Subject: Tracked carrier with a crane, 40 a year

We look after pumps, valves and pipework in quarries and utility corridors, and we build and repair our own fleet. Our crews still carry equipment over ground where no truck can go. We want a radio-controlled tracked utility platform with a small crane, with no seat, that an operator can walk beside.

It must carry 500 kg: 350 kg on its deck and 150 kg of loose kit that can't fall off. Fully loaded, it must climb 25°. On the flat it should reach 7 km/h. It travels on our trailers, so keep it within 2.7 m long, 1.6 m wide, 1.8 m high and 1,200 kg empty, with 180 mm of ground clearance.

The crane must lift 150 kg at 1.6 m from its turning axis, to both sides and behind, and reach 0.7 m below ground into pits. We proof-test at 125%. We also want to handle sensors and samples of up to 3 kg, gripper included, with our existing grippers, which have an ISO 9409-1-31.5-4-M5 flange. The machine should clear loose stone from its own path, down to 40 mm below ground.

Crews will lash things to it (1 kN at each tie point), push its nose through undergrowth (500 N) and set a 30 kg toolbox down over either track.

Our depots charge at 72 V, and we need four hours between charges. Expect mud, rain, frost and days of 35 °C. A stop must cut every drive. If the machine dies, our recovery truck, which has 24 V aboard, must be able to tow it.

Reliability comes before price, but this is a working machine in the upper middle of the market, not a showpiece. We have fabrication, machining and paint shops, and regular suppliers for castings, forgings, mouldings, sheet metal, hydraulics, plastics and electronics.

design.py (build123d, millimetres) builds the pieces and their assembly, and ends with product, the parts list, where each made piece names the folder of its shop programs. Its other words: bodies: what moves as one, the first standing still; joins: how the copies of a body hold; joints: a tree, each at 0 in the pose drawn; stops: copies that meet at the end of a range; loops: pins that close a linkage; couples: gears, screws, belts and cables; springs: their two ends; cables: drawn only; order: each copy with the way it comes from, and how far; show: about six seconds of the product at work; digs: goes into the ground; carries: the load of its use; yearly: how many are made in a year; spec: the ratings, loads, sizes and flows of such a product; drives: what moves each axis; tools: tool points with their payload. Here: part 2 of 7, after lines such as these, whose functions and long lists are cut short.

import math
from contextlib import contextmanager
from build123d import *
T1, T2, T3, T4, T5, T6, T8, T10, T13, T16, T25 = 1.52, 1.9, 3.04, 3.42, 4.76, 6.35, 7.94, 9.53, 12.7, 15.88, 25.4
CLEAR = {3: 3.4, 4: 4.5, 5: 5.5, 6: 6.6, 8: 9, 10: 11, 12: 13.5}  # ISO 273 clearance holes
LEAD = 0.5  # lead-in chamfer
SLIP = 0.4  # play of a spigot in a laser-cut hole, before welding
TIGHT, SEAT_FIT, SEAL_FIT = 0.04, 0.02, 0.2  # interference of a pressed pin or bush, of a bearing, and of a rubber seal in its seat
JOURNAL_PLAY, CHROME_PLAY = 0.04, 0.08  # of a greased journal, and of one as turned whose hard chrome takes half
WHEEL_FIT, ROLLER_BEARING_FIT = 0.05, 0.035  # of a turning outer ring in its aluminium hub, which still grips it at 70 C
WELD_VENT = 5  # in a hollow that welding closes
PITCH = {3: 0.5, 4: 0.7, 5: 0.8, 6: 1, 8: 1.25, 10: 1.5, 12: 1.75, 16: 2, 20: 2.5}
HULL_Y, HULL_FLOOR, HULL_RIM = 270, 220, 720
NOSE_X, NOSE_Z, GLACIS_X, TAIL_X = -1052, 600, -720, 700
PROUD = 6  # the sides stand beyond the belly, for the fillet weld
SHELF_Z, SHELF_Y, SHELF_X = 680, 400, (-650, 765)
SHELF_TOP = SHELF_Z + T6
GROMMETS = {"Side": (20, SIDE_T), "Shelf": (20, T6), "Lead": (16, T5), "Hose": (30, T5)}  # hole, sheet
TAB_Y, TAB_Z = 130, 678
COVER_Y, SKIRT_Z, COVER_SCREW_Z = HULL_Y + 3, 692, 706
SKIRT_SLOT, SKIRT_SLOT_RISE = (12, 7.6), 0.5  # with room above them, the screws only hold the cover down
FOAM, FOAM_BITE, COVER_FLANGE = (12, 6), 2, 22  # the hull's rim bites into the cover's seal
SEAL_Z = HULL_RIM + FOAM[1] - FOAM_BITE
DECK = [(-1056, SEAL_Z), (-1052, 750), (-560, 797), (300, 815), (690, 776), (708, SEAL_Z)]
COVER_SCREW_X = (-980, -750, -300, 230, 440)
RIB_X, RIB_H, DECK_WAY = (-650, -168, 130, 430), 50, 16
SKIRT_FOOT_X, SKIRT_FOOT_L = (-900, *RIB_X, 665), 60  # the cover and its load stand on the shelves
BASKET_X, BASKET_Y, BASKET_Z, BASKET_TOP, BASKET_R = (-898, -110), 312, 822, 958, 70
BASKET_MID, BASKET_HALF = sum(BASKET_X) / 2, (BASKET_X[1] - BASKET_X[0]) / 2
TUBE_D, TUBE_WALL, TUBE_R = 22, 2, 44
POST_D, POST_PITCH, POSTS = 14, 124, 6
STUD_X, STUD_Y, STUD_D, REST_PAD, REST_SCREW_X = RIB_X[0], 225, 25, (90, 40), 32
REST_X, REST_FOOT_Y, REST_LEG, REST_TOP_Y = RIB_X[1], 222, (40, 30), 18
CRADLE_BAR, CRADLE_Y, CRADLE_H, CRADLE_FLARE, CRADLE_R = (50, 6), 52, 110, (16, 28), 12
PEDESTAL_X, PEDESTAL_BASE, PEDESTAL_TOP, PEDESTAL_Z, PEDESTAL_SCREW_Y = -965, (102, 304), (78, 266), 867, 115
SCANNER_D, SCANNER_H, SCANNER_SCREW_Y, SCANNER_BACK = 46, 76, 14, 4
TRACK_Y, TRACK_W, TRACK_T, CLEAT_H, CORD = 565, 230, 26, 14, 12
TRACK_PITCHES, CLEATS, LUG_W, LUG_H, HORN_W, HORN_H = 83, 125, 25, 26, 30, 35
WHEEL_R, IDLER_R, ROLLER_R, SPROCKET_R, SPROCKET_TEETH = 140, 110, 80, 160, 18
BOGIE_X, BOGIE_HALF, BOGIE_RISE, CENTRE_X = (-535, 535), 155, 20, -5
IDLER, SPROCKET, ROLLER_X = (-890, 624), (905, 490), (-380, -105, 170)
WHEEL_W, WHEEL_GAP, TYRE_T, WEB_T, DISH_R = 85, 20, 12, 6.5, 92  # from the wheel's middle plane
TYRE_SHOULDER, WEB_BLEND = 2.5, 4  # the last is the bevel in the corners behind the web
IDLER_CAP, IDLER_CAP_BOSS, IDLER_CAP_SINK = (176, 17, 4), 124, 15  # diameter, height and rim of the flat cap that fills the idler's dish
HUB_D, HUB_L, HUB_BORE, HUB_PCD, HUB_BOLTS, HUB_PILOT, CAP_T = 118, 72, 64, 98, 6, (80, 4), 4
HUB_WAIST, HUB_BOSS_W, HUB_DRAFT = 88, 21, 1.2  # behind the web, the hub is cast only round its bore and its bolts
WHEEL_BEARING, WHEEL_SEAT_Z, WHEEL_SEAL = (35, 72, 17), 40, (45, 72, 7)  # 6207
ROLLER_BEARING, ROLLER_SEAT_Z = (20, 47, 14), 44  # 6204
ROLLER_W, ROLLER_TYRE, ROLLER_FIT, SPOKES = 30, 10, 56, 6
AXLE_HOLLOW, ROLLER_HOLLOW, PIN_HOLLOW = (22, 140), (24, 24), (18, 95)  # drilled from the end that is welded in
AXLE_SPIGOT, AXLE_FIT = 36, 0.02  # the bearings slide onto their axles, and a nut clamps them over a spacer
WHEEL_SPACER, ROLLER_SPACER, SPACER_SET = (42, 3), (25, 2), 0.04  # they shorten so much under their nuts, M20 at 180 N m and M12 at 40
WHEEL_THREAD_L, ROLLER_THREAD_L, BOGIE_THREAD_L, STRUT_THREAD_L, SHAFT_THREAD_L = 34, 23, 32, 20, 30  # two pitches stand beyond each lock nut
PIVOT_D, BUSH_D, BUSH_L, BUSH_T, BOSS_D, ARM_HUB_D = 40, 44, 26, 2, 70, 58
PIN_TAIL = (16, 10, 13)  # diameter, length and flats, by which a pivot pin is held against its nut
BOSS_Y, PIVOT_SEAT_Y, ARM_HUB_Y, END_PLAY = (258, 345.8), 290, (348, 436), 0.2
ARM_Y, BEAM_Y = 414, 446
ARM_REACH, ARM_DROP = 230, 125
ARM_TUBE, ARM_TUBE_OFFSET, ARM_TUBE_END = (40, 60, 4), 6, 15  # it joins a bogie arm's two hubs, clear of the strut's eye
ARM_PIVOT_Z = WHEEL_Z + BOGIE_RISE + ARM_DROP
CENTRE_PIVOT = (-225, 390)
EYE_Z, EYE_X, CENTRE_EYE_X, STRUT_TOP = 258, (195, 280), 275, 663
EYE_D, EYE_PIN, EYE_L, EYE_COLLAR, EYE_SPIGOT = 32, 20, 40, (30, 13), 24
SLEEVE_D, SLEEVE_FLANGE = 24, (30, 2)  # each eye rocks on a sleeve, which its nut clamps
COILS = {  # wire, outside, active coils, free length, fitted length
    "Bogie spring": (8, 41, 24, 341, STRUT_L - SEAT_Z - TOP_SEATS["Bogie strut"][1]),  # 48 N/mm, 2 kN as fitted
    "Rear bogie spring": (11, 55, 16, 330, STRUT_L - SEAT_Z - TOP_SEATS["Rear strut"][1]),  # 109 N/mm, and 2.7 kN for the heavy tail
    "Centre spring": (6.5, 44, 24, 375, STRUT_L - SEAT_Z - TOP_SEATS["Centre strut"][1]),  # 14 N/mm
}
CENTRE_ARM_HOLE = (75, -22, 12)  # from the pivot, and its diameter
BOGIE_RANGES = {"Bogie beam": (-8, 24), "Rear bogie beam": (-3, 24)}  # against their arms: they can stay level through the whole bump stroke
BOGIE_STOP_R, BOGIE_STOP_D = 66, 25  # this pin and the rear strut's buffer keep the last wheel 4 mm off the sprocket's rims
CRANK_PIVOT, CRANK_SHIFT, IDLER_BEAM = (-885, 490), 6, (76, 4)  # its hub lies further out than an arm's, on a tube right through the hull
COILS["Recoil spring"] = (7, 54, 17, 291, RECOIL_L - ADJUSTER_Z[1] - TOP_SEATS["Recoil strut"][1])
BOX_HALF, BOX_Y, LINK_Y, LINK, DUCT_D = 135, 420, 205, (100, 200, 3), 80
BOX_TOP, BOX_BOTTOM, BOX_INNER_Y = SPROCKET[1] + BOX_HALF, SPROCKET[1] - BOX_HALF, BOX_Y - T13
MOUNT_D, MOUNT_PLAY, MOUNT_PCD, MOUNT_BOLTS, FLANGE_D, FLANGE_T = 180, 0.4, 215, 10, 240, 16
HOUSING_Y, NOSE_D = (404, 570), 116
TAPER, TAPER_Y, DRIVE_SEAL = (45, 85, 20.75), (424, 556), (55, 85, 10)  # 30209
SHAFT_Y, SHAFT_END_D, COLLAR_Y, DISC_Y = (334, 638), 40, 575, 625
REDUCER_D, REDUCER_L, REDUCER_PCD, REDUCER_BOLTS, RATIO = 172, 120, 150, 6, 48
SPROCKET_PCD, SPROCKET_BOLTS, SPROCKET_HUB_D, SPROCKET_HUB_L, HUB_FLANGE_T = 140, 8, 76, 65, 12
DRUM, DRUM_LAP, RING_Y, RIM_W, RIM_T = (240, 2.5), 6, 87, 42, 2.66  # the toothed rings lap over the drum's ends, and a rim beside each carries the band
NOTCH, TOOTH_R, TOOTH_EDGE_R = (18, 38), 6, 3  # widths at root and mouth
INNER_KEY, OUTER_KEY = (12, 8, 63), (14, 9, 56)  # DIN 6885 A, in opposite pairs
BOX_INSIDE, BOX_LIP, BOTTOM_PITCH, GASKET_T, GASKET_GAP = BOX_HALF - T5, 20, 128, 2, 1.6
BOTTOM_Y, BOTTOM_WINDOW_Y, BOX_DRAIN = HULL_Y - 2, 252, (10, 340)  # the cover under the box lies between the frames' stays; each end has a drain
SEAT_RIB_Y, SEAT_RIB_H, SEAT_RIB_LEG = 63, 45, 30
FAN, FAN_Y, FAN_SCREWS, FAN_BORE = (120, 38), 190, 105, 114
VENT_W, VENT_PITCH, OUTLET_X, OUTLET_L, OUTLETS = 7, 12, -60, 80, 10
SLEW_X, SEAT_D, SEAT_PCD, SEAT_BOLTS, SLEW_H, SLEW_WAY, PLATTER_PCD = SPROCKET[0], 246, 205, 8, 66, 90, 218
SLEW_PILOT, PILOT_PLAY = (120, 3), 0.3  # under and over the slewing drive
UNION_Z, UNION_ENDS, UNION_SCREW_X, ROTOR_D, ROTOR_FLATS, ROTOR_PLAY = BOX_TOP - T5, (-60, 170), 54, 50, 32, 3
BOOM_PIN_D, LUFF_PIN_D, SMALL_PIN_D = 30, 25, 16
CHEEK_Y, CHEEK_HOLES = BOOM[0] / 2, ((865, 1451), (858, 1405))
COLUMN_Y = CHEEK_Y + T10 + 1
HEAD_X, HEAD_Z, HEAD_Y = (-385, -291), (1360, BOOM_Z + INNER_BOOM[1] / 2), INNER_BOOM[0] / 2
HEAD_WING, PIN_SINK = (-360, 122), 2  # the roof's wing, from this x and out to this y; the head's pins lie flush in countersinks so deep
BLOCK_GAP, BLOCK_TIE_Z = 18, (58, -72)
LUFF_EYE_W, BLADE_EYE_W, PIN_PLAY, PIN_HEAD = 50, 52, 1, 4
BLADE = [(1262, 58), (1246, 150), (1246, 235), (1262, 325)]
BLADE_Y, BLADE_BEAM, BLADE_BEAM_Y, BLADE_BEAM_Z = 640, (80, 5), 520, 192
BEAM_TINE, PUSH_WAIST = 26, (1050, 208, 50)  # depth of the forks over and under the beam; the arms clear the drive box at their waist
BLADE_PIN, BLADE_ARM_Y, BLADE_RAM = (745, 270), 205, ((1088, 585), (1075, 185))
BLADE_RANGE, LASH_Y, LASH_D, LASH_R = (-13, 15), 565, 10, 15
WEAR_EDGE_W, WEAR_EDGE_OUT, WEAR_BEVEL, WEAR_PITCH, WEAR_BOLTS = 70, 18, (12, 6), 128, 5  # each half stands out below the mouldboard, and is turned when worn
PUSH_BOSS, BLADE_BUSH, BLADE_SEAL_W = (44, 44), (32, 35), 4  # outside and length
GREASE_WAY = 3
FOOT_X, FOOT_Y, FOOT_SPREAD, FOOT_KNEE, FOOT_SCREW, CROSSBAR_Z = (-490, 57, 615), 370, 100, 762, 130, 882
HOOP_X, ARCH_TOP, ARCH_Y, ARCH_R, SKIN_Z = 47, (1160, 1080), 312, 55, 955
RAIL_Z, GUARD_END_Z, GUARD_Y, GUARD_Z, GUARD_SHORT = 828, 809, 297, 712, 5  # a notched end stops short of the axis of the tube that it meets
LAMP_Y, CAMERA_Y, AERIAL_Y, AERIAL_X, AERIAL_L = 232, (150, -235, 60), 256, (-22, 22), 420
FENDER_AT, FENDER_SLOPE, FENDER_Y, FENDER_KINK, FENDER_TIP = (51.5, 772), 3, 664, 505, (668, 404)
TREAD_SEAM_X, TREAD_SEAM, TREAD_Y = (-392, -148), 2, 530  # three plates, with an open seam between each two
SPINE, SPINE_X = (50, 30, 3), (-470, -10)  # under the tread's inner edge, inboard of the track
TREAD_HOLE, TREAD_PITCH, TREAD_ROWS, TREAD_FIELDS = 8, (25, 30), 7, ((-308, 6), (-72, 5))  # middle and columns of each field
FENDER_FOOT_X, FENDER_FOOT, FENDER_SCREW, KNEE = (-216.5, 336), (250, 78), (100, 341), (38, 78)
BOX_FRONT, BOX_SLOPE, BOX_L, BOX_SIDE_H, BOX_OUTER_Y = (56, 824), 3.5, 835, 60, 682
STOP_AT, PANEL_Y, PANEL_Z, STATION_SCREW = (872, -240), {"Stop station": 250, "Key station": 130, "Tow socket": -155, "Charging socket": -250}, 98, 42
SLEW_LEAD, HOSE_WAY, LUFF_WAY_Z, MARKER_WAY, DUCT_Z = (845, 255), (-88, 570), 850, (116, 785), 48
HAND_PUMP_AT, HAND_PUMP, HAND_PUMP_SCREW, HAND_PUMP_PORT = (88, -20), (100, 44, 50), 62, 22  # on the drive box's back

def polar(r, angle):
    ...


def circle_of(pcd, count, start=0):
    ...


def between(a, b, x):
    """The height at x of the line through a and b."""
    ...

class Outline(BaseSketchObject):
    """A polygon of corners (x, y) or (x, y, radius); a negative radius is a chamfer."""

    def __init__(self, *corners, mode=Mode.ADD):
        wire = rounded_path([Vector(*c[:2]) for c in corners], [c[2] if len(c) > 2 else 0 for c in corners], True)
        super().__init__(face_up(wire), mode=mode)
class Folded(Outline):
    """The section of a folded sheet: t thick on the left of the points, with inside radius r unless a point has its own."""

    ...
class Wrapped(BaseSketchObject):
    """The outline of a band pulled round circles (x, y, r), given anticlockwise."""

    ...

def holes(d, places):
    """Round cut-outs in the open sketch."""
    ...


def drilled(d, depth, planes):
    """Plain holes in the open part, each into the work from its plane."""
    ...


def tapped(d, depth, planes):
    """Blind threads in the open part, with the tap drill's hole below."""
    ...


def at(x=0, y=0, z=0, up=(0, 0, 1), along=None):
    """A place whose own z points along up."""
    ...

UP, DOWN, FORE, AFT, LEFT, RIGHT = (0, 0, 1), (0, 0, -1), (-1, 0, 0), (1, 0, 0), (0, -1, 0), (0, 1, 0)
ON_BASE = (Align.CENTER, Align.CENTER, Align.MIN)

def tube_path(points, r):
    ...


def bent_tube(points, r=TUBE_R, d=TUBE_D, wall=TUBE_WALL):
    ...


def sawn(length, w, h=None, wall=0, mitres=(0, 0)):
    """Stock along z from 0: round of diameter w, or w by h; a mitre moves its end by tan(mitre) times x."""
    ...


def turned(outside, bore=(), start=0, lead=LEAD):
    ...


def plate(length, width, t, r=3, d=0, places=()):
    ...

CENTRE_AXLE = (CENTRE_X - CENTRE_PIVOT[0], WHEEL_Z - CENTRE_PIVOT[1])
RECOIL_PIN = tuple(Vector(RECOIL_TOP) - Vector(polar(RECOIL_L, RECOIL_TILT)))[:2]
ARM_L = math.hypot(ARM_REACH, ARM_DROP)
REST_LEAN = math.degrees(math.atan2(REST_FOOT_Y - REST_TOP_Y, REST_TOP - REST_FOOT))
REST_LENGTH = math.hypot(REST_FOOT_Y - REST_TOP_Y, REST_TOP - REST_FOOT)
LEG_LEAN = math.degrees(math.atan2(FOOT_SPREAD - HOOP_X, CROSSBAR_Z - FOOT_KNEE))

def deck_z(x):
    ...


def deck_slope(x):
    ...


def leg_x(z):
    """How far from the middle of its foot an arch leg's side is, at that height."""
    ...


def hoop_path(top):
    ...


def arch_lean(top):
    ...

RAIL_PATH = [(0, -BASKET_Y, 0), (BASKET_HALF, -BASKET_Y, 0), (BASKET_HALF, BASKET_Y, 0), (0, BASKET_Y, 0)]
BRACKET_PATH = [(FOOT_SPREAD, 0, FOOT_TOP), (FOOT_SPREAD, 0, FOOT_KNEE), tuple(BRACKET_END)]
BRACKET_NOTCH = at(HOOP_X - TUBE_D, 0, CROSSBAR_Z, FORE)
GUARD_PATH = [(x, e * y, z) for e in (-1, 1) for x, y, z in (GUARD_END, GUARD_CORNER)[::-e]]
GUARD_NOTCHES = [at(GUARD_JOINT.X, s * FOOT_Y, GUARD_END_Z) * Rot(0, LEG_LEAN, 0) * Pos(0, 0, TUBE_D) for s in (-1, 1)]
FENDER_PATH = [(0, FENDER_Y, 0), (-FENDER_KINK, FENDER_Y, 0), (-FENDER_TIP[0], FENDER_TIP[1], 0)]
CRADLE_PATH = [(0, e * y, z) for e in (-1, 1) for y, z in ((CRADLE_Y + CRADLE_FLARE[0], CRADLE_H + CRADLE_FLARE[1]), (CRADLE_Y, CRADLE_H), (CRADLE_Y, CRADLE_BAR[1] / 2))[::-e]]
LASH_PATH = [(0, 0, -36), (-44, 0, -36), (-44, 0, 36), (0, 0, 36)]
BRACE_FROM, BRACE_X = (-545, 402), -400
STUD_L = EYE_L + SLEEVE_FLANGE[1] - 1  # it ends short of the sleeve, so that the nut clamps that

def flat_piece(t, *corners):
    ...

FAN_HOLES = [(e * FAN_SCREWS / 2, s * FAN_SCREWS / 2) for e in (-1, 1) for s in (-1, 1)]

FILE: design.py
def make_box_back():
    with BuildPart() as back:
        with BuildSketch():
            Outline(*((e * BOX_INNER_Y, z) for e, z in ((-1, -BOX_HALF), (1, -BOX_HALF), (1, BOX_HALF - T5), (-1, BOX_HALF - T5))))
            holes(4, [(y + e * STATION_SCREW, PANEL_Z) for y in PANEL_Y.values() for e in (-1, 1)])
            holes(16, [(y, PANEL_Z) for y in PANEL_Y.values()])  # cable ways
            holes(GROMMETS["Hose"][0], [(HOSE_WAY[0], HOSE_WAY[1] - SPROCKET[1])])  # hose way
            holes(6, [(HAND_PUMP_AT[0], HAND_PUMP_AT[1] + e * HAND_PUMP_SCREW) for e in (-1, 1)])
            holes(22, [(HAND_PUMP_AT[0], HAND_PUMP_AT[1] + e * HAND_PUMP_PORT) for e in (-1, 1)])
            for s in (-1, 1):  # the fans' grilles
                holes(5, [(s * FAN_Y + y, z) for y, z in FAN_HOLES])
                for k in range(-4, 5):
                    with Locations((s * FAN_Y + k * VENT_PITCH, 0)):
                        SlotOverall(math.sqrt(FAN_BORE**2 - (2 * k * VENT_PITCH) ** 2), VENT_W, rotation=90, mode=Mode.SUBTRACT)
        extrude(amount=T5)
    return back.part


def make_box_end():
    with BuildPart() as end:
        with BuildSketch():
            RectangleRounded(2 * (BOX_HALF + PROUD), 2 * (BOX_HALF + PROUD), 16)
            holes(MOUNT_D, [(0, 0)])
            holes(12, circle_of(MOUNT_PCD, MOUNT_BOLTS))
        extrude(amount=T13)
    return end.part


def make_box_rib():
    """It stands in line with the side frame, round the motor."""
    with BuildPart() as rib:
        with BuildSketch():
            Outline((-BOX_INSIDE, T6 - BOX_HALF), (BOX_INSIDE, T6 - BOX_HALF), (BOX_INSIDE, BOX_INSIDE), (-BOX_INSIDE, BOX_INSIDE, -10))
            holes(MOUNT_D + 10, [(0, 0)])
        extrude(amount=T3)
    return rib.part


def make_seat_rib():
    """It takes the crane's tilting moment from under the seat's rim to the box's front and back, over the brake."""
    under, leg, foot = BOX_INSIDE - SEAT_RIB_H, BOX_INSIDE - SEAT_RIB_LEG, T6 - BOX_HALF
    with BuildPart() as rib:
        with BuildSketch():
            Outline((-BOX_INSIDE, BOX_INSIDE, -10), (-BOX_INSIDE, under), (leg, under, 80), (BOX_INSIDE - BOX_LIP, foot), (BOX_INSIDE, foot), (BOX_INSIDE, BOX_INSIDE))
        extrude(amount=T6)
    return rib.part


BOTTOM_SCREWS = [(e * (BOX_INSIDE - BOX_LIP / 2), k * BOTTOM_PITCH) for e in (-1, 1) for k in range(-2, 3)] + [(0, s * (BOTTOM_Y + BOTTOM_WINDOW_Y) / 2) for s in (-1, 1)]


def bottom_frame(half, end, hole, t):
    with BuildPart() as frame:
        with BuildSketch():
            Rectangle(2 * half, 2 * end)
            RectangleRounded(2 * (BOX_INSIDE - BOX_LIP), 2 * BOTTOM_WINDOW_Y, 10, mode=Mode.SUBTRACT)
            holes(hole, BOTTOM_SCREWS)
        extrude(amount=t)
    return frame.part


def make_box_lip():
    with BuildPart() as lip:
        add(bottom_frame(BOX_INSIDE, BOX_INNER_Y, 6, T6))
        drilled(BOX_DRAIN[0], T6, [at(0, s * BOX_DRAIN[1], T6) for s in (-1, 1)])
    return lip.part


def make_gasket():
    return bottom_frame(BOX_HALF, BOTTOM_Y, CLEAR[6], GASKET_T)


def make_box_bottom():
    """The cooling air leaves, and water drains, through its slots."""
    with BuildPart() as bottom:
        with BuildSketch():
            RectangleRounded(2 * BOX_HALF, 2 * BOTTOM_Y, 2)
            holes(CLEAR[6], BOTTOM_SCREWS)
            with Locations((OUTLET_X, -FAN_Y), (OUTLET_X, FAN_Y)):
                with GridLocations(0, VENT_PITCH, 1, OUTLETS):
                    SlotOverall(OUTLET_L, VENT_W, mode=Mode.SUBTRACT)
        extrude(amount=T3)
    return bottom.part


def make_crane_seat():
    """Faced round its pilot once the drive box is welded."""
    with BuildPart() as seat:
        Cylinder(SEAT_D / 2 - 5, T13, align=ON_BASE)
        Cylinder(SLEW_PILOT[0] / 2, T16, align=ON_BASE)
        drilled(SLEW_WAY, T16, [at(z=T16)])
        drilled(CLEAR[12], T13, [at(x, y, T13) for x, y in circle_of(SEAT_PCD, SEAT_BOLTS, 22.5)])
        drilled(6, T16, [at(e * UNION_SCREW_X, 0, T16) for e in (-1, 1)])
    return seat.part


def make_blade_lug():
    """It bridges the hull's tail, from the floor to a link beam."""
    (x, z), r, top = BLADE_PIN, 27, SPROCKET[1] - LINK[1] / 2
    with BuildPart() as piece:
        with BuildSketch():
            Outline((TAIL_X, HULL_FLOOR + 10), (x + r, z - r, r - 1), (x + r, z + r / 2, r - 1), (TAIL_X + 20, top), (TAIL_X, top))
            holes(LUFF_PIN_D, [BLADE_PIN])
        extrude(amount=T10)
    return piece.part


def make_ram_lug():
    """It runs down the whole back of the drive box, beside the blade's cylinder, to the box's top and bottom."""
    (x, z), r, back, foot = BLADE_RAM[0], 22, SPROCKET[0] + BOX_HALF, BOX_BOTTOM + 2
    with BuildPart() as piece:
        with BuildSketch():
            Outline((back, foot), (back + 10, foot, 3), (back + 31, z - 45, 25), (x + r, z - 13, r - 1), (x + r, z + 17, r - 1), (back, BOX_TOP - T5))
            holes(20, [BLADE_RAM[0]])
        extrude(amount=T10)
    return piece.part


# Suspension


def make_bogie_arm():
    pin, eye_z = (ARM_REACH, -ARM_DROP), EYE_Z - ARM_PIVOT_Z
    with BuildPart() as arm:
        with BuildSketch():
            Wrapped((0, 0, 40), (*pin, 40), (EYE_X[1], eye_z, 24))
            holes(ARM_HUB_D + SLIP, [(0, 0), pin])
            holes(EYE_SPIGOT + SLIP, [(x, eye_z) for x in EYE_X])
            holes(BOGIE_STOP_D + SLIP, [(ARM_REACH, BOGIE_STOP_R - ARM_DROP)])
        extrude(amount=T13)
    return arm.part


def make_arm_tube():
    """Along z from the pivot's hub to the bogie's, and coped to both; it takes the arm's torsion and side load."""
    with BuildPart() as tube:
        with Locations((0, 0, ARM_TUBE_END)):
            add(sawn(ARM_L - 2 * ARM_TUBE_END, *ARM_TUBE))
        drilled(ARM_HUB_D + SLIP, ARM_TUBE[1], [at(ARM_TUBE_OFFSET, ARM_TUBE[1] / 2, z, RIGHT) for z in (0, ARM_L)])
        drilled(WELD_VENT, ARM_TUBE[2], [at(-ARM_TUBE[0] / 2, 0, ARM_L - 45, FORE)])
    return tube.part


def make_centre_arm():
    eye = (CENTRE_EYE_X, EYE_Z - CENTRE_PIVOT[1])
    with BuildPart() as arm:
        with BuildSketch():
            Wrapped((0, 0, 53), (*CENTRE_AXLE, 38), (*eye, 24))
            holes(ARM_HUB_D + SLIP, [(0, 0)])
            holes(AXLE_SPIGOT + SLIP, [CENTRE_AXLE])
            holes(EYE_SPIGOT + SLIP, [eye])
            holes(CENTRE_ARM_HOLE[2], [CENTRE_ARM_HOLE[:2]])
        extrude(amount=T16)
    return arm.part


def make_strut_pin():
    collar, end = EYE_COLLAR[1], EYE_COLLAR[1] + STUD_L
    return turned([(EYE_SPIGOT, 0), (EYE_COLLAR[0], collar), (EYE_PIN - 0.04, end), (12, end + STRUT_THREAD_L)], start=3 - T13)


def make_eye_sleeve():
    bore, journal, flange, end = EYE_PIN / 2, (SLEEVE_D - CHROME_PLAY) / 2, SLEEVE_FLANGE[0] / 2, EYE_L + SLEEVE_FLANGE[1]
    with BuildPart() as sleeve:
        with BuildSketch(Plane.XZ):
            Outline((bore, 0, -LEAD), (journal, 0, -LEAD), (journal, EYE_L), (flange, EYE_L), (flange, end), (bore, end))
        revolve(axis=Axis.Z)
    return sleeve.part


def make_bogie_stop():
    return sawn(BEAM_Y + T13 - ARM_Y - 2, BOGIE_STOP_D)


def make_arm_hub():
    """Its grease nipple feeds the room between the two bushes."""
    length = ARM_HUB_Y[1] - ARM_HUB_Y[0]
    with BuildPart() as hub:
        add(turned([(ARM_HUB_D, length)], [(BUSH_D, length)]))
        drilled(6, ARM_HUB_D / 4, [at(ARM_HUB_D / 2, 0, length / 2, AFT)])
    return hub.part


def make_pivot_pin():
    head, thread_end, (tail, length, flats) = ARM_HUB_Y[1] + BUSH_T + END_PLAY - PIVOT_SEAT_Y, BOSS_Y[0] - 27 - PIVOT_SEAT_Y, PIN_TAIL
    with BuildPart() as pin:
        add(turned([(tail, thread_end), (20, 0), (PIVOT_D - JOURNAL_PLAY, head), (ARM_HUB_D, head + 6)], start=thread_end - length))
        with Locations(*((0, s * (flats + tail) / 2, thread_end - length) for s in (-1, 1))):
            Box(tail, tail, length - 1, align=ON_BASE, mode=Mode.SUBTRACT)
    return pin.part


def bogie_beam(name):
    """Its x points away from its arm's pivot."""
    ends = [90 + a for a in BOGIE_RANGES[name]]
    with BuildPart() as beam:
        with BuildSketch():
            Wrapped((-BOGIE_HALF, -BOGIE_RISE, 35), (BOGIE_HALF, -BOGIE_RISE, 35), *((*polar(BOGIE_STOP_R, a), 28) for a in ends))
            holes(AXLE_SPIGOT + SLIP, [(-BOGIE_HALF, -BOGIE_RISE), (0, 0), (BOGIE_HALF, -BOGIE_RISE)])
            holes(48, [(e * BOGIE_HALF / 2, 0) for e in (-1, 1)])
            SlotArc(Edge.make_circle(BOGIE_STOP_R, start_angle=ends[0], end_angle=ends[1]), BOGIE_STOP_D + 0.4, mode=Mode.SUBTRACT)
        extrude(amount=T13)
    return beam.part


def make_bogie_beam():
    return bogie_beam("Bogie beam")


def make_rear_bogie_beam():
    return bogie_beam("Rear bogie beam")


def make_bogie_pin():
    collar, end = BEAM_Y - ARM_HUB_Y[1] - BUSH_T - END_PLAY, BEAM_Y - ARM_HUB_Y[0] + BUSH_T + END_PLAY
    with BuildPart() as pin:
        add(turned([(AXLE_SPIGOT, 0), (ARM_HUB_D, collar), (PIVOT_D - JOURNAL_PLAY, end), (20, end + BOGIE_THREAD_L)], start=-T13))
        drilled(*PIN_HOLLOW, [at(z=-T13, up=DOWN)])
    return pin.part


def make_thrust_washer():
    return turned([(ARM_HUB_D, 5)], [(21, 5)])


def wheel_axle(face, spigot):
    """From the face of the plate that it is welded into."""
    middle, ring = TRACK_Y - face, WHEEL_SEAT_Z + WHEEL_BEARING[2]
    with BuildPart() as axle:
        add(turned([(AXLE_SPIGOT, 0), (WHEEL_SEAL[0], middle - ring), (WHEEL_BEARING[0] - AXLE_FIT, middle + ring - 5), (20, middle + ring - 5 + WHEEL_THREAD_L)], start=-spigot, lead=1))
        drilled(*AXLE_HOLLOW, [at(z=-spigot, up=DOWN)])
    return axle.part


def make_bogie_axle():
    return wheel_axle(BEAM_Y + T13, T13)


def make_long_axle():
    return wheel_axle(ARM_Y + T16, T16 - 4)


def make_idler_axle():
    return wheel_axle(ARM_Y + T25, T25 - 4)


def coil(name):
    wire, outside, *_, fitted = COILS[name]
    with BuildPart() as piece:
        with BuildSketch():
            Circle(outside / 2)
            Circle(outside / 2 - wire, mode=Mode.SUBTRACT)
        extrude(amount=fitted)
    return piece.part


def make_bogie_spring():
    return coil("Bogie spring")


def make_rear_bogie_spring():
    return coil("Rear bogie spring")


def make_centre_spring():
    return coil("Centre spring")


def make_recoil_spring():
    return coil("Recoil spring")


def make_idler_crank():
    with BuildPart() as crank:
        with BuildSketch():
            Wrapped((*CRANK_PIVOT, 40), (*IDLER, 32), (*RECOIL_PIN, 23))
            holes(ARM_HUB_D + SLIP, [CRANK_PIVOT])
            holes(AXLE_SPIGOT + SLIP, [IDLER])
            holes(EYE_SPIGOT + SLIP, [RECOIL_PIN])
        extrude(amount=T25)
    return crank.part


# Wheels: z runs outward from the track's middle plane


def wheel_body(radius, outer):
    """The outside of a cast wheel half, as (r, z, corner) from the hub's mating face round to its outer face."""
    rim, hub, web, wall = radius - TYRE_T, HUB_D / 2, HUB_L - 4, WEB_T
    if outer and radius == WHEEL_R:  # a wide rim, cored from behind
        dish = DISH_R
        back = [(dish + 4.5, web - wall, -WEB_BLEND), (dish + 8, WHEEL_W - wall, 1 - WEB_BLEND), (rim - wall - 0.3, WHEEL_W - wall, 1 - WEB_BLEND)]
    else:
        dish = rim - wall - 1.5
        back = [(rim - wall, web - wall, -WEB_BLEND)]
    return [
        (HUB_WAIST / 2, 0), (HUB_WAIST / 2 + 1.5, web - wall, -WEB_BLEND), *back, (rim - wall + 1.2, WHEEL_GAP),
        (rim, WHEEL_GAP, -LEAD), (rim, WHEEL_W, -LEAD), (dish + 2, WHEEL_W), (dish - 2, web, -WEB_BLEND / 2), (hub + 0.5, web, -WEB_BLEND / 2), (hub, HUB_L),
    ]


def hub_bosses(foot=0):
    """One round each bolt, blended into the web, and down to the mating face."""
    web, root, tip, half = HUB_L - 4 - WEB_T, HUB_WAIST / 2 - 6, HUB_D / 2 - 0.5, HUB_BOSS_W / 2
    with BuildPart() as bosses:
        with BuildSketch(Plane.XY.offset(web)):
            with PolarLocations(0, HUB_BOLTS):
                Outline((root, -half - 7, 2), (tip, 3 - half, half - 2), (tip, half - 3, half - 2), (root, half + 7, 2))
        extrude(amount=foot - web, taper=HUB_DRAFT)
        with Locations((0, 0, web)):
            Cylinder(tip + 5, 2, align=ON_BASE)
        chamfer([e for e in bosses.edges().filter_by_position(Axis.Z, web - 0.01, web + 0.01) if not e.is_closed], WEB_BLEND / 2)
        drilled(HUB_WAIST - 4, web + 2 - foot, [at(z=web + 2)])
    return bosses.part


def wheel_half(radius, outer):
    seat, bore, pilot, step = (WHEEL_BEARING[1] - WHEEL_FIT) / 2, HUB_BORE / 2, HUB_PILOT[0] / 2, HUB_PILOT[1]
    mating = [(bore, step + 0.5), (pilot, step + 0.5), (pilot, 0, -LEAD)] if outer else [(bore, -step), (pilot - 0.02, -step, -LEAD), (pilot - 0.02, 0)]
    with BuildPart() as half:
        with BuildSketch(Plane.XZ):
            Outline(*wheel_body(radius, outer), (seat, HUB_L, -LEAD), (seat, WHEEL_SEAT_Z), (bore, WHEEL_SEAT_Z), *mating)
        revolve(axis=Axis.Z)
        add(hub_bosses())
        if outer:
            drilled(CLEAR[8], HUB_L, [at(x, y, HUB_L) for x, y in circle_of(HUB_PCD, HUB_BOLTS)])
        else:
            tapped(8, 18, [at(x, y, 0, DOWN) for x, y in circle_of(HUB_PCD, HUB_BOLTS)])
    return half.part


def make_outer_wheel():
    return wheel_half(WHEEL_R, True)


def make_inner_wheel():
    return wheel_half(WHEEL_R, False)


def make_outer_idler():
    return wheel_half(IDLER_R, True)


def make_inner_idler():
    return wheel_half(IDLER_R, False)


def tyre(radius, thick, z0, z1):
    with BuildPart() as piece:
        with BuildSketch(Plane.XZ):
            Outline((radius - thick, z0 + LEAD), (radius, z0 + 1.5, -TYRE_SHOULDER), (radius, z1 - 1.5, -TYRE_SHOULDER), (radius - thick, z1 - LEAD))
        revolve(axis=Axis.Z)
    return piece.part


def make_wheel_tyre():
    return tyre(WHEEL_R, TYRE_T, WHEEL_GAP, WHEEL_W)


def make_idler_tyre():
    return tyre(IDLER_R, TYRE_T, WHEEL_GAP, WHEEL_W)


def make_roller_tyre():
    return tyre(ROLLER_R, ROLLER_TYRE, 0, ROLLER_W)


def make_hub_cap():
    dome, room, height, pilot = 32, 27, 19, WHEEL_BEARING[1] / 2 - 0.08
    with BuildPart() as cap:
        with BuildSketch(Plane.XZ):
            Outline((0, height - 3), (room, height - 3), (room, -3), (pilot, -3, -LEAD), (pilot, 0), (HUB_D / 2 - 1, 0), (HUB_D / 2 - 1, CAP_T, -1), (dome + 3, CAP_T), (dome, height, -2), (0, height))
        revolve(axis=Axis.Z)
        drilled(CLEAR[8], CAP_T, [at(x, y, CAP_T) for x, y in circle_of(HUB_PCD, HUB_BOLTS)])
    return cap.part


def make_idler_cap():
    """The wheel's bolts lie sunk in its face."""
    (d, height, rim), room, pilot, boss = IDLER_CAP, 27, WHEEL_BEARING[1] / 2 - 0.08, IDLER_CAP_BOSS / 2
    bolts = [at(x, y, height) for x, y in circle_of(HUB_PCD, HUB_BOLTS)]
    with BuildPart() as cap:
        with BuildSketch(Plane.XZ):
            Outline((0, height - 2), (room, height - 2), (room, -3), (pilot, -3, -LEAD), (pilot, 0), (boss, 0), (boss, height - rim), (d / 2, height - rim), (d / 2, height, -1.5), (0, height))
        revolve(axis=Axis.Z)
        drilled(CLEAR[8], height, bolts)
        drilled(IDLER_CAP_SINK, height - CAP_T, bolts)
    return cap.part


def make_wheel_spacer():
    return sawn(2 * WHEEL_SEAT_Z + SPACER_SET, WHEEL_SPACER[0], wall=WHEEL_SPACER[1])


def make_roller_spacer():
    return sawn(2 * ROLLER_SEAT_Z + SPACER_SET, ROLLER_SPACER[0], wall=ROLLER_SPACER[1])


def make_roller_hub():
    fit, seat, shoulder = ROLLER_FIT - 0.06, ROLLER_BEARING[1] - ROLLER_BEARING_FIT, WHEEL_W - ROLLER_W
    return turned([(fit, -shoulder), (60, shoulder), (fit, WHEEL_W)], [(seat, -ROLLER_SEAT_Z), (42, ROLLER_SEAT_Z), (seat, WHEEL_W)], start=-WHEEL_W)


def make_roller_wheel():
    rim, spoke, corner = ROLLER_R - ROLLER_TYRE, 9, 6
    with BuildSketch() as windows:
        Circle(rim - 6)
        Circle(ROLLER_FIT / 2 + 7, mode=Mode.SUBTRACT)
        with PolarLocations(rim / 2, SPOKES, 90):
            Rectangle(rim, spoke, mode=Mode.SUBTRACT)
        fillet(windows.vertices(), corner)
    with BuildPart() as wheel:
        add(turned([(2 * rim, ROLLER_W)], [(ROLLER_FIT, ROLLER_W)]))
        extrude(windows.sketch, amount=ROLLER_W, mode=Mode.SUBTRACT)
    return wheel.part


# Final drive: z runs outward from the vehicle's middle plane


def make_drive_housing():
    flange, seat = BOX_Y + FLANGE_T, (TAPER[1] - SEAT_FIT) / 2
    shoulders = (TAPER_Y[0] + TAPER[2], TAPER_Y[1] - TAPER[2])
    with BuildPart() as housing:
        with BuildSketch(Plane.XZ):
            Outline(
                (seat, HOUSING_Y[0], -1), ((MOUNT_D - MOUNT_PLAY) / 2, HOUSING_Y[0], -1), ((MOUNT_D - MOUNT_PLAY) / 2, BOX_Y), (FLANGE_D / 2, BOX_Y, -LEAD), (FLANGE_D / 2, flange, -1),
                (NOSE_D / 2, flange, 5), (NOSE_D / 2 - 3, HOUSING_Y[1], -1), (seat, HOUSING_Y[1], -1), (seat, shoulders[1]), (seat - 5, shoulders[1]), (seat - 5, shoulders[0]), (seat, shoulders[0]),
            )
        revolve(axis=Axis.Z)
        drilled(CLEAR[12], FLANGE_T, [at(x, y, flange) for x, y in circle_of(MOUNT_PCD, MOUNT_BOLTS)])
        drilled(CLEAR[10], flange - HOUSING_Y[0], [at(x, y, flange) for x, y in circle_of(REDUCER_PCD, REDUCER_BOLTS)])
    return housing.part


KEYWAYS = ((INNER_KEY, SHAFT_END_D, SHAFT_Y[0] + 4 + INNER_KEY[2] / 2, 5), (OUTER_KEY, TAPER[0], COLLAR_Y + 32, 5.5))  # key, shaft, middle, depth


def make_drive_shaft():
    with BuildPart() as shaft:
        add(turned([(SHAFT_END_D - 0.02, HOUSING_Y[0] + 4), (TAPER[0] + SEAT_FIT, TAPER_Y[1]), (DRIVE_SEAL[0], COLLAR_Y), (TAPER[0] - 0.02, SHAFT_Y[1])], start=SHAFT_Y[0], lead=1))
        for (width, _, length), d, middle, depth in KEYWAYS:
            with BuildSketch(*(Plane((e * (d / 2 - depth), 0, middle), UP, (e, 0, 0)) for e in (-1, 1))):
                SlotOverall(length, width)
            extrude(amount=depth, mode=Mode.SUBTRACT)
        tapped(16, SHAFT_THREAD_L, [at(z=SHAFT_Y[1])])
    return shaft.part


HUB_KEYWAY = TAPER[0] / 2 + 3.8


def make_sprocket_hub():
    end = COLLAR_Y + SPROCKET_HUB_L
    with BuildPart() as hub:
        add(turned([(SPROCKET_HUB_D, DISC_Y - HUB_FLANGE_T), (SPROCKET_PCD + 28, DISC_Y), (SPROCKET_HUB_D, end)], [(TAPER[0], end)], start=COLLAR_Y, lead=1))
        with Locations((0, 0, COLLAR_Y)):
            Box(2 * HUB_KEYWAY, OUTER_KEY[0], SPROCKET_HUB_L, align=ON_BASE, mode=Mode.SUBTRACT)
        drilled(12, HUB_FLANGE_T, [at(x, y, DISC_Y) for x, y in circle_of(SPROCKET_PCD, SPROCKET_BOLTS, 22.5)])
    return hub.part


def make_end_washer():
    return turned([(62, 8)], [(17, 8)], lead=1)


TOOTH_ROOT = SPROCKET_R - LUG_H - 3


def make_sprocket_ring():
    """Its teeth are as wide as the track's lugs, and rounded wherever they meet rubber; z runs away from the track's middle."""
    gap, mouth = NOTCH[0] / 2, NOTCH[1] / 2
    with BuildPart() as ring:
        with BuildSketch() as teeth:
            Circle(SPROCKET_R)
            with PolarLocations(0, SPROCKET_TEETH):
                Outline((TOOTH_ROOT, -gap), (SPROCKET_R, -mouth), (SPROCKET_R, mouth), (TOOTH_ROOT, gap), mode=Mode.SUBTRACT)
            fillet(teeth.vertices(), TOOTH_R)
            holes(DRUM[0] + SLIP, [(0, 0)])
        extrude(amount=T25)
        fillet(ring.faces().sort_by(Axis.Z)[-1].outer_wire().edges(), TOOTH_EDGE_R)
    return ring.part


def make_sprocket_rim():
    return sawn(RIM_W, 2 * SPROCKET_R, wall=RIM_T)


def make_sprocket_drum():
    return sawn(2 * (RING_Y + DRUM_LAP), DRUM[0], wall=DRUM[1])

def make_sprocket_disc():
    with BuildPart() as disc:
        with BuildSketch():
            Circle(DRUM[0] / 2 - DRUM[1] - SLIP / 2)
            holes(SPROCKET_HUB_D + 0.3, [(0, 0)])
            holes(CLEAR[12], circle_of(SPROCKET_PCD, SPROCKET_BOLTS, 22.5))
        extrude(amount=T6)
    return disc.part


# Blade: plates are drawn in the vehicle's x and z

BLADE_BACK = BLADE[1][0] - T5
BEAM_FRONT, BEAM_EDGES = BLADE_BACK - BLADE_BEAM[0], (BLADE_BEAM_Z - BLADE_BEAM[0] / 2, BLADE_BEAM_Z + BLADE_BEAM[0] / 2)


BLADE_RISE = (Vector(BLADE[1]) - Vector(BLADE[0])).normalized()
WEAR_HOLES = [(k - (WEAR_BOLTS - 1) / 2) * WEAR_PITCH for k in range(WEAR_BOLTS)]
WEAR_EDGE_L, SINK_D = BLADE_Y - 1, 18.2  # for an ISO 10642 M8 head


def on_wear_edge(y):
    """On the mouldboard's face, in the middle of the wear edge's width."""
    x, z, _ = Vector(BLADE[0]) + BLADE_RISE * WEAR_EDGE_W / 2
    return at(x, y, z, (BLADE_RISE.Y, 0, -BLADE_RISE.X), RIGHT)


def make_blade():
    with BuildPart() as blade:
        with BuildSketch(Plane.XZ):
            Folded([tuple(Vector(BLADE[0]) + BLADE_RISE * WEAR_EDGE_OUT)[:2], *BLADE[1:]], T5, 9)
        extrude(amount=BLADE_Y, both=True)
        drilled(CLEAR[8], T5, [on_wear_edge(s * BLADE_Y / 2 + y) for s in (-1, 1) for y in WEAR_HOLES])
    return blade.part


def make_wear_edge():
    half, (wide, deep) = WEAR_EDGE_W / 2, WEAR_BEVEL
    with BuildPart() as edge:
        with BuildSketch(Plane.YZ):
            Outline((-half, 0), (half, 0), (half, T10 - deep), (half - wide, T10), (wide - half, T10), (-half, T10 - deep))
        extrude(amount=WEAR_EDGE_L / 2, both=True)
        with Locations(*((x, 0, T10) for x in WEAR_HOLES)):
            CounterSinkHole(CLEAR[8] / 2, SINK_D / 2, counter_sink_angle=90)
    return edge.part


def make_lip_rib():
    """Between each two bolts of the wear edge, from the lip under the beam and up its front."""
    back, under, toe, horn = [(x - T5 - 0.2, z) for x, z in BLADE], BEAM_EDGES[0], 80, 12
    low, high = ((between(back[0][::-1], back[1][::-1], z), z) for z in (toe, under))
    round_the_beam = (BEAM_FRONT, under), (BEAM_FRONT, BLADE_BEAM_Z), (BEAM_FRONT - horn, BLADE_BEAM_Z, 6), (BEAM_FRONT - horn, under - 8, 10)
    return flat_piece(T6, low, (*high, -5), *round_the_beam, (low[0] - 12, toe, 3))


def make_blade_beam():
    return sawn(2 * BLADE_BEAM_Y, BLADE_BEAM[0], BLADE_BEAM[0], BLADE_BEAM[1])


def make_blade_rib():
    back = [(x - T5 - 0.2, z) for x, z in BLADE]
    low, high = (between(back[0][::-1], back[1][::-1], 80), 80), (between(back[2][::-1], back[3][::-1], 305), 305)
    with BuildPart() as rib:
        with BuildSketch():
            Outline(low, back[1], back[2], high, (high[0] - 12, high[1], 3), (BEAM_FRONT - 8, BEAM_EDGES[1] + 8, 10), (BEAM_FRONT - 8, BEAM_EDGES[0] - 8, 10), (low[0] - 12, low[1], 3))
            holes(8, [(BLADE_BACK - BLADE_BEAM[0] / 2, BLADE_BEAM_Z)])
        extrude(amount=T6)
    return rib.part


def beam_arm(pin, r, d, t, lightening=(), waist=()):
    """A plate from an eye to the blade's beam, which it forks over; its tines run on to the mouldboard."""
    side, back = BLADE_BEAM[0], [(x - T5 - 0.2, z) for x, z in BLADE]
    rounds = [(*pin, r), *waist, (BEAM_FRONT + side / 2, BLADE_BEAM_Z, side / 2 + BEAM_TINE)]
    with BuildPart() as arm:
        with BuildSketch():
            for pair in zip(rounds, rounds[1:]):
                Wrapped(*pair)
            with Locations((BLADE_BACK, BLADE_BEAM_Z)):
                Rectangle(2 * side, side + SLIP, mode=Mode.SUBTRACT)
            Outline(*back, mode=Mode.SUBTRACT)
            holes(d, [pin])
            for x, size in lightening:
                holes(size, [(x, between(pin, (BEAM_FRONT, BLADE_BEAM_Z), x))])
        extrude(amount=t)
    return arm.part


def make_push_arm():
    return beam_arm(BLADE_PIN, 32, PUSH_BOSS[0] + SLIP, T13, ((880, 36), (950, 40), (1020, 44), (1090, 48)), [PUSH_WAIST])


def make_push_boss():
    """It takes a bush between two wiper seals."""
    return turned([PUSH_BOSS], [(BLADE_BUSH[0], PUSH_BOSS[1])])


def make_lift_lever():
    return beam_arm(BLADE_RAM[1], 22, 20, T10)


def make_lashing_eye():
    return bent_tube(LASH_PATH, LASH_R, LASH_D, 0)


CIRCLIP = {  # DIN 471: groove, its width, ring's thickness and width, lugs' height and width, their gap and holes, grams
    16: (15.2, 1.1, 1, 2.2, 3.7, 3.4, 3.3, 1.7, 0.756), 20: (19, 1.3, 1.2, 2.6, 4, 4, 3.6, 2, 1.308),
    25: (23.9, 1.3, 1.2, 3, 4.4, 4, 4.2, 2, 1.838), 30: (28.6, 1.6, 1.5, 3.5, 5, 4, 4.2, 2, 3.158),
}


def clevis_pin(d, grip, cheek, sunk=False):
    """The head bears on z = 0, or lies sunk below it. It is pressed into the near cheek, and the circlip's groove lies just beyond the grip."""
    groove, width = CIRCLIP[d][:2]
    near = -grip - PIN_PLAY
    r, tight, rim = (d - 0.08) / 2, (d + TIGHT) / 2, d / 2 + PIN_SINK - LEAD
    head = ((0, 0), (rim, 0), (rim, -LEAD), (tight, tight - rim - LEAD)) if sunk else ((0, PIN_HEAD), (d / 2 + 4, PIN_HEAD, -1), (d / 2 + 4, 0), (tight, 0))
    with BuildPart() as pin:
        with BuildSketch(Plane.XZ):
            Outline(*head, (tight, (LEAD if sunk else 1) - cheek), (r, -cheek), (r, near), (groove / 2, near), (groove / 2, near - width), (r, near - width), (r, near - width - 3.5, -1), (0, near - width - 3.5))
        revolve(axis=Axis.Z)
    return pin.part


PINS = {  # diameter, grip, cheek
    "Blade pin": (LUFF_PIN_D, PUSH_BOSS[1] + 1 + 2 * T10, T10), "Ram pin": (20, BLADE_EYE_W + 1 + 2 * T10, T10), "Boom pin": (BOOM_PIN_D, 2 * (COLUMN_Y + T6), T6),
    "Luff top pin": (LUFF_PIN_D, 2 * (CHEEK_Y + T10), T10), "Luff foot pin": (LUFF_PIN_D, LUFF_EYE_W + 1 + 2 * T13, T13),
    "Telescope pin": (SMALL_PIN_D, 2 * (CHEEK_Y + T10), T10), "Head pin": (SMALL_PIN_D, 2 * (HEAD_Y + T5), T5), "Block pin": (SMALL_PIN_D, BLOCK_GAP + 2 * T5, T5),
}
PINS["Guide pin"] = PINS["Head pin"]


def make_blade_pin():
    """Grease goes from a nipple in its head to the middle of the bush."""
    d, grip, _ = PINS["Blade pin"]
    with BuildPart() as pin:
        add(clevis_pin(*PINS["Blade pin"]))
        drilled(6 - PITCH[6], grip / 2 + 8, [at(z=PIN_HEAD)])
        drilled(6, 8, [at(z=PIN_HEAD)])
        drilled(GREASE_WAY, d / 2, [at(d / 2, 0, -grip / 2, AFT)])
    return pin.part


def make_ram_pin():
    return clevis_pin(*PINS["Ram pin"])


# Cover


def make_deck():
    with BuildPart() as deck:
        with BuildSketch(Plane.XZ):
            Folded(DECK[::-1], T4, 7)
        extrude(amount=COVER_Y, both=True)
        drilled(DECK_WAY, 2 * T4, [on_pedestal(0) * Pos(SCANNER_BACK, 0)])  # cable way
        drilled(5, 2 * T4, [on_pedestal(s * PEDESTAL_SCREW_Y) for s in (-1, 1)])
    return deck.part


def on_pedestal(y):
    return Pos(PEDESTAL_X, y, deck_z(PEDESTAL_X)) * Rot(0, -deck_slope(PEDESTAL_X), 0)


def make_skirt():
    with BuildPart() as skirt:
        with BuildSketch():
            Outline((DECK[0][0], SKIRT_Z, 4), DECK[0], *((*p, 7 + T4) for p in DECK[1:-1]), DECK[-1], (DECK[-1][0], SKIRT_Z, 4))
            with Locations(*((x, SHELF_TOP) for x in SKIRT_FOOT_X)):
                RectangleRounded(SKIRT_FOOT_L, 2 * (SKIRT_Z - SHELF_TOP), 2, align=(Align.CENTER, Align.MIN))
            with Locations(*((x, COVER_SCREW_Z + SKIRT_SLOT_RISE) for x in COVER_SCREW_X)):
                SlotOverall(*SKIRT_SLOT, mode=Mode.SUBTRACT)
        extrude(amount=T3)
    return skirt.part


def make_deck_rib():
    return plate(2 * COVER_Y, RIB_H, T4, 0)


def inside_lip(end, corner):
    """Where the inside of the deck's front or rear lip meets the top of the flange."""
    return between(end[::-1], corner[::-1], SEAL_Z + T3) + math.copysign(T4 * math.dist(end, corner) / (corner[1] - end[1]), corner[0] - end[0])


FLANGE_X = (inside_lip(*DECK[:2]), inside_lip(*DECK[:-3:-1]))


def make_end_flange():
    return plate(COVER_FLANGE, 2 * COVER_Y, T3, 0)


def make_side_flange():
    return plate(FLANGE_X[1] - FLANGE_X[0] - 2 * COVER_FLANGE, COVER_FLANGE, T3, 0)


def basket_foot(x, size, screws):
    """It stands on the sloping deck, under the basket's floor."""
    length = BASKET_Z - T3 / 2 - deck_z(x)
    with BuildPart() as foot:
        add(sawn(length, *size, mitres=(deck_slope(x), 0)))
        drilled(8, length + 5, [at(u, 0, length) for u in screws])
    return foot.part


def make_basket_stud():
    return basket_foot(STUD_X, [STUD_D], [0])


def make_rest_pad():
    return basket_foot(REST_X, REST_PAD, [-REST_SCREW_X, REST_SCREW_X])


BASKET_SCREWS = [(x, s * y) for x, y in ((STUD_X, STUD_Y), (REST_X - REST_SCREW_X, REST_FOOT_Y), (REST_X + REST_SCREW_X, REST_FOOT_Y)) for s in (-1, 1)]


def make_pedestal():
    wall, height, boss = 3, PEDESTAL_Z - deck_z(PEDESTAL_X), 18
    base = Plane.XY.rotated((0, -deck_slope(PEDESTAL_X), 0))
    with BuildPart() as pedestal:
        for inset, mode in ((0, Mode.ADD), (wall, Mode.SUBTRACT)):
            with BuildSketch(base):
                RectangleRounded(*(v - 2 * inset for v in PEDESTAL_BASE), 5 - inset)
            with BuildSketch(Plane((SCANNER_BACK, 0, height - inset))):
                RectangleRounded(*(v - 2 * inset for v in PEDESTAL_TOP), 5 - inset)
            loft(ruled=True, mode=mode)
        with BuildSketch(base):  # screw bosses
            with Locations((0, -PEDESTAL_SCREW_Y), (0, PEDESTAL_SCREW_Y)):
                Circle(boss / 2)
        extrude(amount=height - 1.5)
        drilled(3.8, 20, [base.location * at(0, s * PEDESTAL_SCREW_Y, 0, DOWN) for s in (-1, 1)])
        drilled(12, wall, [at(SCANNER_BACK, 0, height)])
        drilled(CLEAR[4], wall, [at(SCANNER_BACK, s * SCANNER_SCREW_Y, height) for s in (-1, 1)])
    return pedestal.part


# Basket and boom rest, about the basket's middle


def make_basket_floor():
    hole, pitch, count = 16, (46, 47), (16, 12)
    feet = [(REST_X - BASKET_MID, s * REST_FOOT_Y) for s in (-1, 1)]
    studs = [(x - BASKET_MID, y) for x, y in BASKET_SCREWS]
    grid = [(p.position.X, p.position.Y) for p in GridLocations(*pitch, *count).locations]
    with BuildPart() as floor:
        with BuildSketch():
            RectangleRounded(2 * BASKET_HALF - TUBE_D, 2 * BASKET_Y - TUBE_D, BASKET_R - TUBE_D / 2)
            holes(hole, [p for p in grid if min(math.dist(p, q) for q in feet) > 42 and min(math.dist(p, q) for q in studs) > 22])
            holes(CLEAR[8], studs)
        extrude(amount=T3)
    return floor.part


def make_basket_rail():
    return bent_tube(RAIL_PATH, BASKET_R)


def make_basket_post():
    return sawn(BASKET_TOP - BASKET_Z - TUBE_D, POST_D, wall=1.5)


def make_rest_leg():
    return sawn(REST_LENGTH, REST_LEG[1], REST_LEG[0], 3, (REST_LEAN, REST_LEAN))


def make_cradle():
    start, ahead = CRADLE_PATH[:2]
    with BuildPart() as cradle:
        with BuildSketch(Plane(start, AFT, Vector(*ahead) - Vector(*start))):
            Rectangle(*CRADLE_BAR)
        sweep(path=tube_path(CRADLE_PATH, CRADLE_R))
    return cradle.part


# Arches, about the middle of their feet


def make_foot_plate():
    with BuildPart() as foot:
        with BuildSketch():
            RectangleRounded(2 * FOOT_SCREW + 28, 44, 8)
            holes(CLEAR[6], [(e * FOOT_SCREW, 0) for e in (-1, 1)])
            holes(8.5, [(e * FOOT_SPREAD, 0) for e in (-1, 1)])  # vents
        extrude(amount=T5)
    return foot.part


HOOP_RADII = (TUBE_R, TUBE_R, ARCH_R, ARCH_R, TUBE_R, TUBE_R)


def make_front_hoop():
    return bent_tube(hoop_path(ARCH_TOP[0]), HOOP_RADII)


def make_rear_hoop():
    return bent_tube(hoop_path(ARCH_TOP[1]), HOOP_RADII)


def make_rail_bracket():
    """One of a bracket's two legs, notched to its bar."""
    with BuildPart() as leg:
        add(bent_tube(BRACKET_PATH))
        drilled(TUBE_D, 2 * TUBE_D, [BRACKET_NOTCH])
    return leg.part


def make_bracket_bar():
    """Its ends are mitred to the legs' lean."""
    return sawn(2 * leg_x(CROSSBAR_Z) + 2, TUBE_D, mitres=(LEG_LEAN, -LEG_LEAN))


CROSSBAR_L = 2 * HOOP_X - TUBE_D


def make_crossbar():
    return sawn(CROSSBAR_L, 18, wall=TUBE_WALL)


SKIN_HOLES = (
    [(x, s * LAMP_Y) for s in (-1, 1) for x in (-22, 22)] + [(0, s * SCANNER_SCREW_Y) for s in (-1, 1)],
    [(x, y) for y in CAMERA_Y for x in (-14, 14)] + [(0, s * SCANNER_SCREW_Y) for s in (-1, 1)],
)


def arch_skin(top, screws, ways):
    """It lies on the outside of both hoops."""
    lean, r = arch_lean(top), TUBE_D / 2
    corner = ARCH_Y + r * math.tan(math.radians(45 - lean / 2))
    side = [(corner + (top + r - SKIN_Z) * math.tan(math.radians(lean)), SKIN_Z), (corner, top + r)]
    with BuildPart() as skin:
        with BuildSketch(Plane.YZ):
            Folded([*((-y, z) for y, z in side), *side[::-1]], T2, ARCH_R + r)
        extrude(amount=HOOP_X + 2, both=True)
        drilled(CLEAR[4], T2, [at(x, y, top + r + T2) for x, y in screws])
        drilled(CLEAR[8], T2, [at(x, y, top + r + T2) for x, y in ways])
    return skin.part


def make_front_skin():
    return arch_skin(ARCH_TOP[0], SKIN_HOLES[0], [(0, y) for y in (-LAMP_Y, 0, LAMP_Y)])


def make_rear_skin():
    return arch_skin(ARCH_TOP[1], SKIN_HOLES[1], [(0, y) for y in (*CAMERA_Y[:2], 0)] + [(x, AERIAL_Y) for x in AERIAL_X])


SIDE_RAIL_X = (FOOT_X[0] + leg_x(RAIL_Z), FOOT_X[1] - leg_x(RAIL_Z))


def make_side_rail():
    return sawn(SIDE_RAIL_X[1] - SIDE_RAIL_X[0], TUBE_D, wall=TUBE_WALL, mitres=(-LEG_LEAN, LEG_LEAN))


def make_nose_guard():
    """Its ends are notched to the brackets' front legs."""
    with BuildPart() as guard:
        add(bent_tube(GUARD_PATH))
        drilled(TUBE_D, 3 * TUBE_D, GUARD_NOTCHES)
    return guard.part


def make_guard_tab():
    return plate(40, 2 * (GUARD_Z - TAB_Z) - 14, T5, 5, CLEAR[6], [(0, -12)])


# Fenders: x runs along their slope, y is the vehicle's


TREAD_EDGE = FENDER_Y - TUBE_D / 2


def make_fender_nose():
    tip, seam = Vector(-FENDER_TIP[0] + FENDER_KINK, FENDER_TIP[1] - FENDER_Y).normalized(), TREAD_SEAM_X[0] - TREAD_SEAM / 2
    kink = Vector(-FENDER_KINK + TUBE_D / 2 * math.tan(math.acos(-tip.X) / 2), TREAD_EDGE)
    nose = kink + tip * 235
    return flat_piece(T8, (seam, SHELF_Y), (seam, TREAD_EDGE), (kink.X, kink.Y, 2 * TUBE_R - TUBE_D / 2), (nose.X, nose.Y), (-520, 492, 5), (SPINE_X[0], SHELF_Y))


def tread_plate(front, back, field):
    with BuildPart() as tread:
        with BuildSketch():
            Outline((front, SHELF_Y), (back, SHELF_Y), (back, TREAD_EDGE), (front, TREAD_EDGE))
            with Locations((field[0], TREAD_Y)):
                with GridLocations(*TREAD_PITCH, field[1], TREAD_ROWS):
                    Circle(TREAD_HOLE / 2, mode=Mode.SUBTRACT)
        extrude(amount=T8)
    return tread.part


def make_fender_plate():
    return tread_plate(TREAD_SEAM_X[0] + TREAD_SEAM / 2, TREAD_SEAM_X[1] - TREAD_SEAM / 2, TREAD_FIELDS[0])


def make_fender_tail():
    return tread_plate(TREAD_SEAM_X[1] + TREAD_SEAM / 2, 0, TREAD_FIELDS[1])


def make_fender_tube():
    return bent_tube(FENDER_PATH, 2 * TUBE_R)


BRACE_TO = (BRACE_X, FENDER_Y - 30)


def make_fender_brace():
    return sawn(math.dist(BRACE_FROM, BRACE_TO), 16)


def make_fender_spine():
    """It takes the tread's moment, in torsion, to the knees."""
    return sawn(SPINE_X[1] - SPINE_X[0], *SPINE)


def make_fender_wall():
    top = lambda x: FENDER_AT[1] + (FENDER_AT[0] - x) * math.tan(math.radians(FENDER_SLOPE)) - T8 / 2 / polar(1, FENDER_SLOPE)[0]
    x0, x1, x2 = *(FENDER_FOOT_X[0] + e * (FENDER_FOOT[0] / 2 + 10) for e in (-1, 1)), FENDER_AT[0] - 10
    with BuildPart() as wall:
        with BuildSketch():
            Outline((x0, SHELF_TOP, 5), (x1, SHELF_TOP, 10), (x2, top(x2) - 20, 5), (x2, top(x2)), (x0, top(x0)))
        extrude(amount=T5)
    return wall.part


def make_fender_foot():
    """It lies on the shelf behind a fender's wall, and is screwed down from above."""
    return plate(*FENDER_FOOT, T8, 0, CLEAR[8], [(e * FENDER_SCREW[0], FENDER_SCREW[1] - SHELF_Y + FENDER_FOOT[1] / 2) for e in (-1, 1)])


def make_fender_knee():
    """Inward from the wall, on an end of its foot."""
    toe = 6 - FENDER_FOOT[1]
    return flat_piece(T10, (0, 0), (0, KNEE[1]), (-KNEE[0], KNEE[1], 10), (toe, 7, 3), (toe, 0))


def on_box(along, below=0):
    """A point of the fender box in the vehicle's x and z: along its top from the front, and below it."""
    c, s = polar(1, BOX_SLOPE)
    return BOX_FRONT[0] + along * c - below * s, BOX_FRONT[1] - along * s - below * c
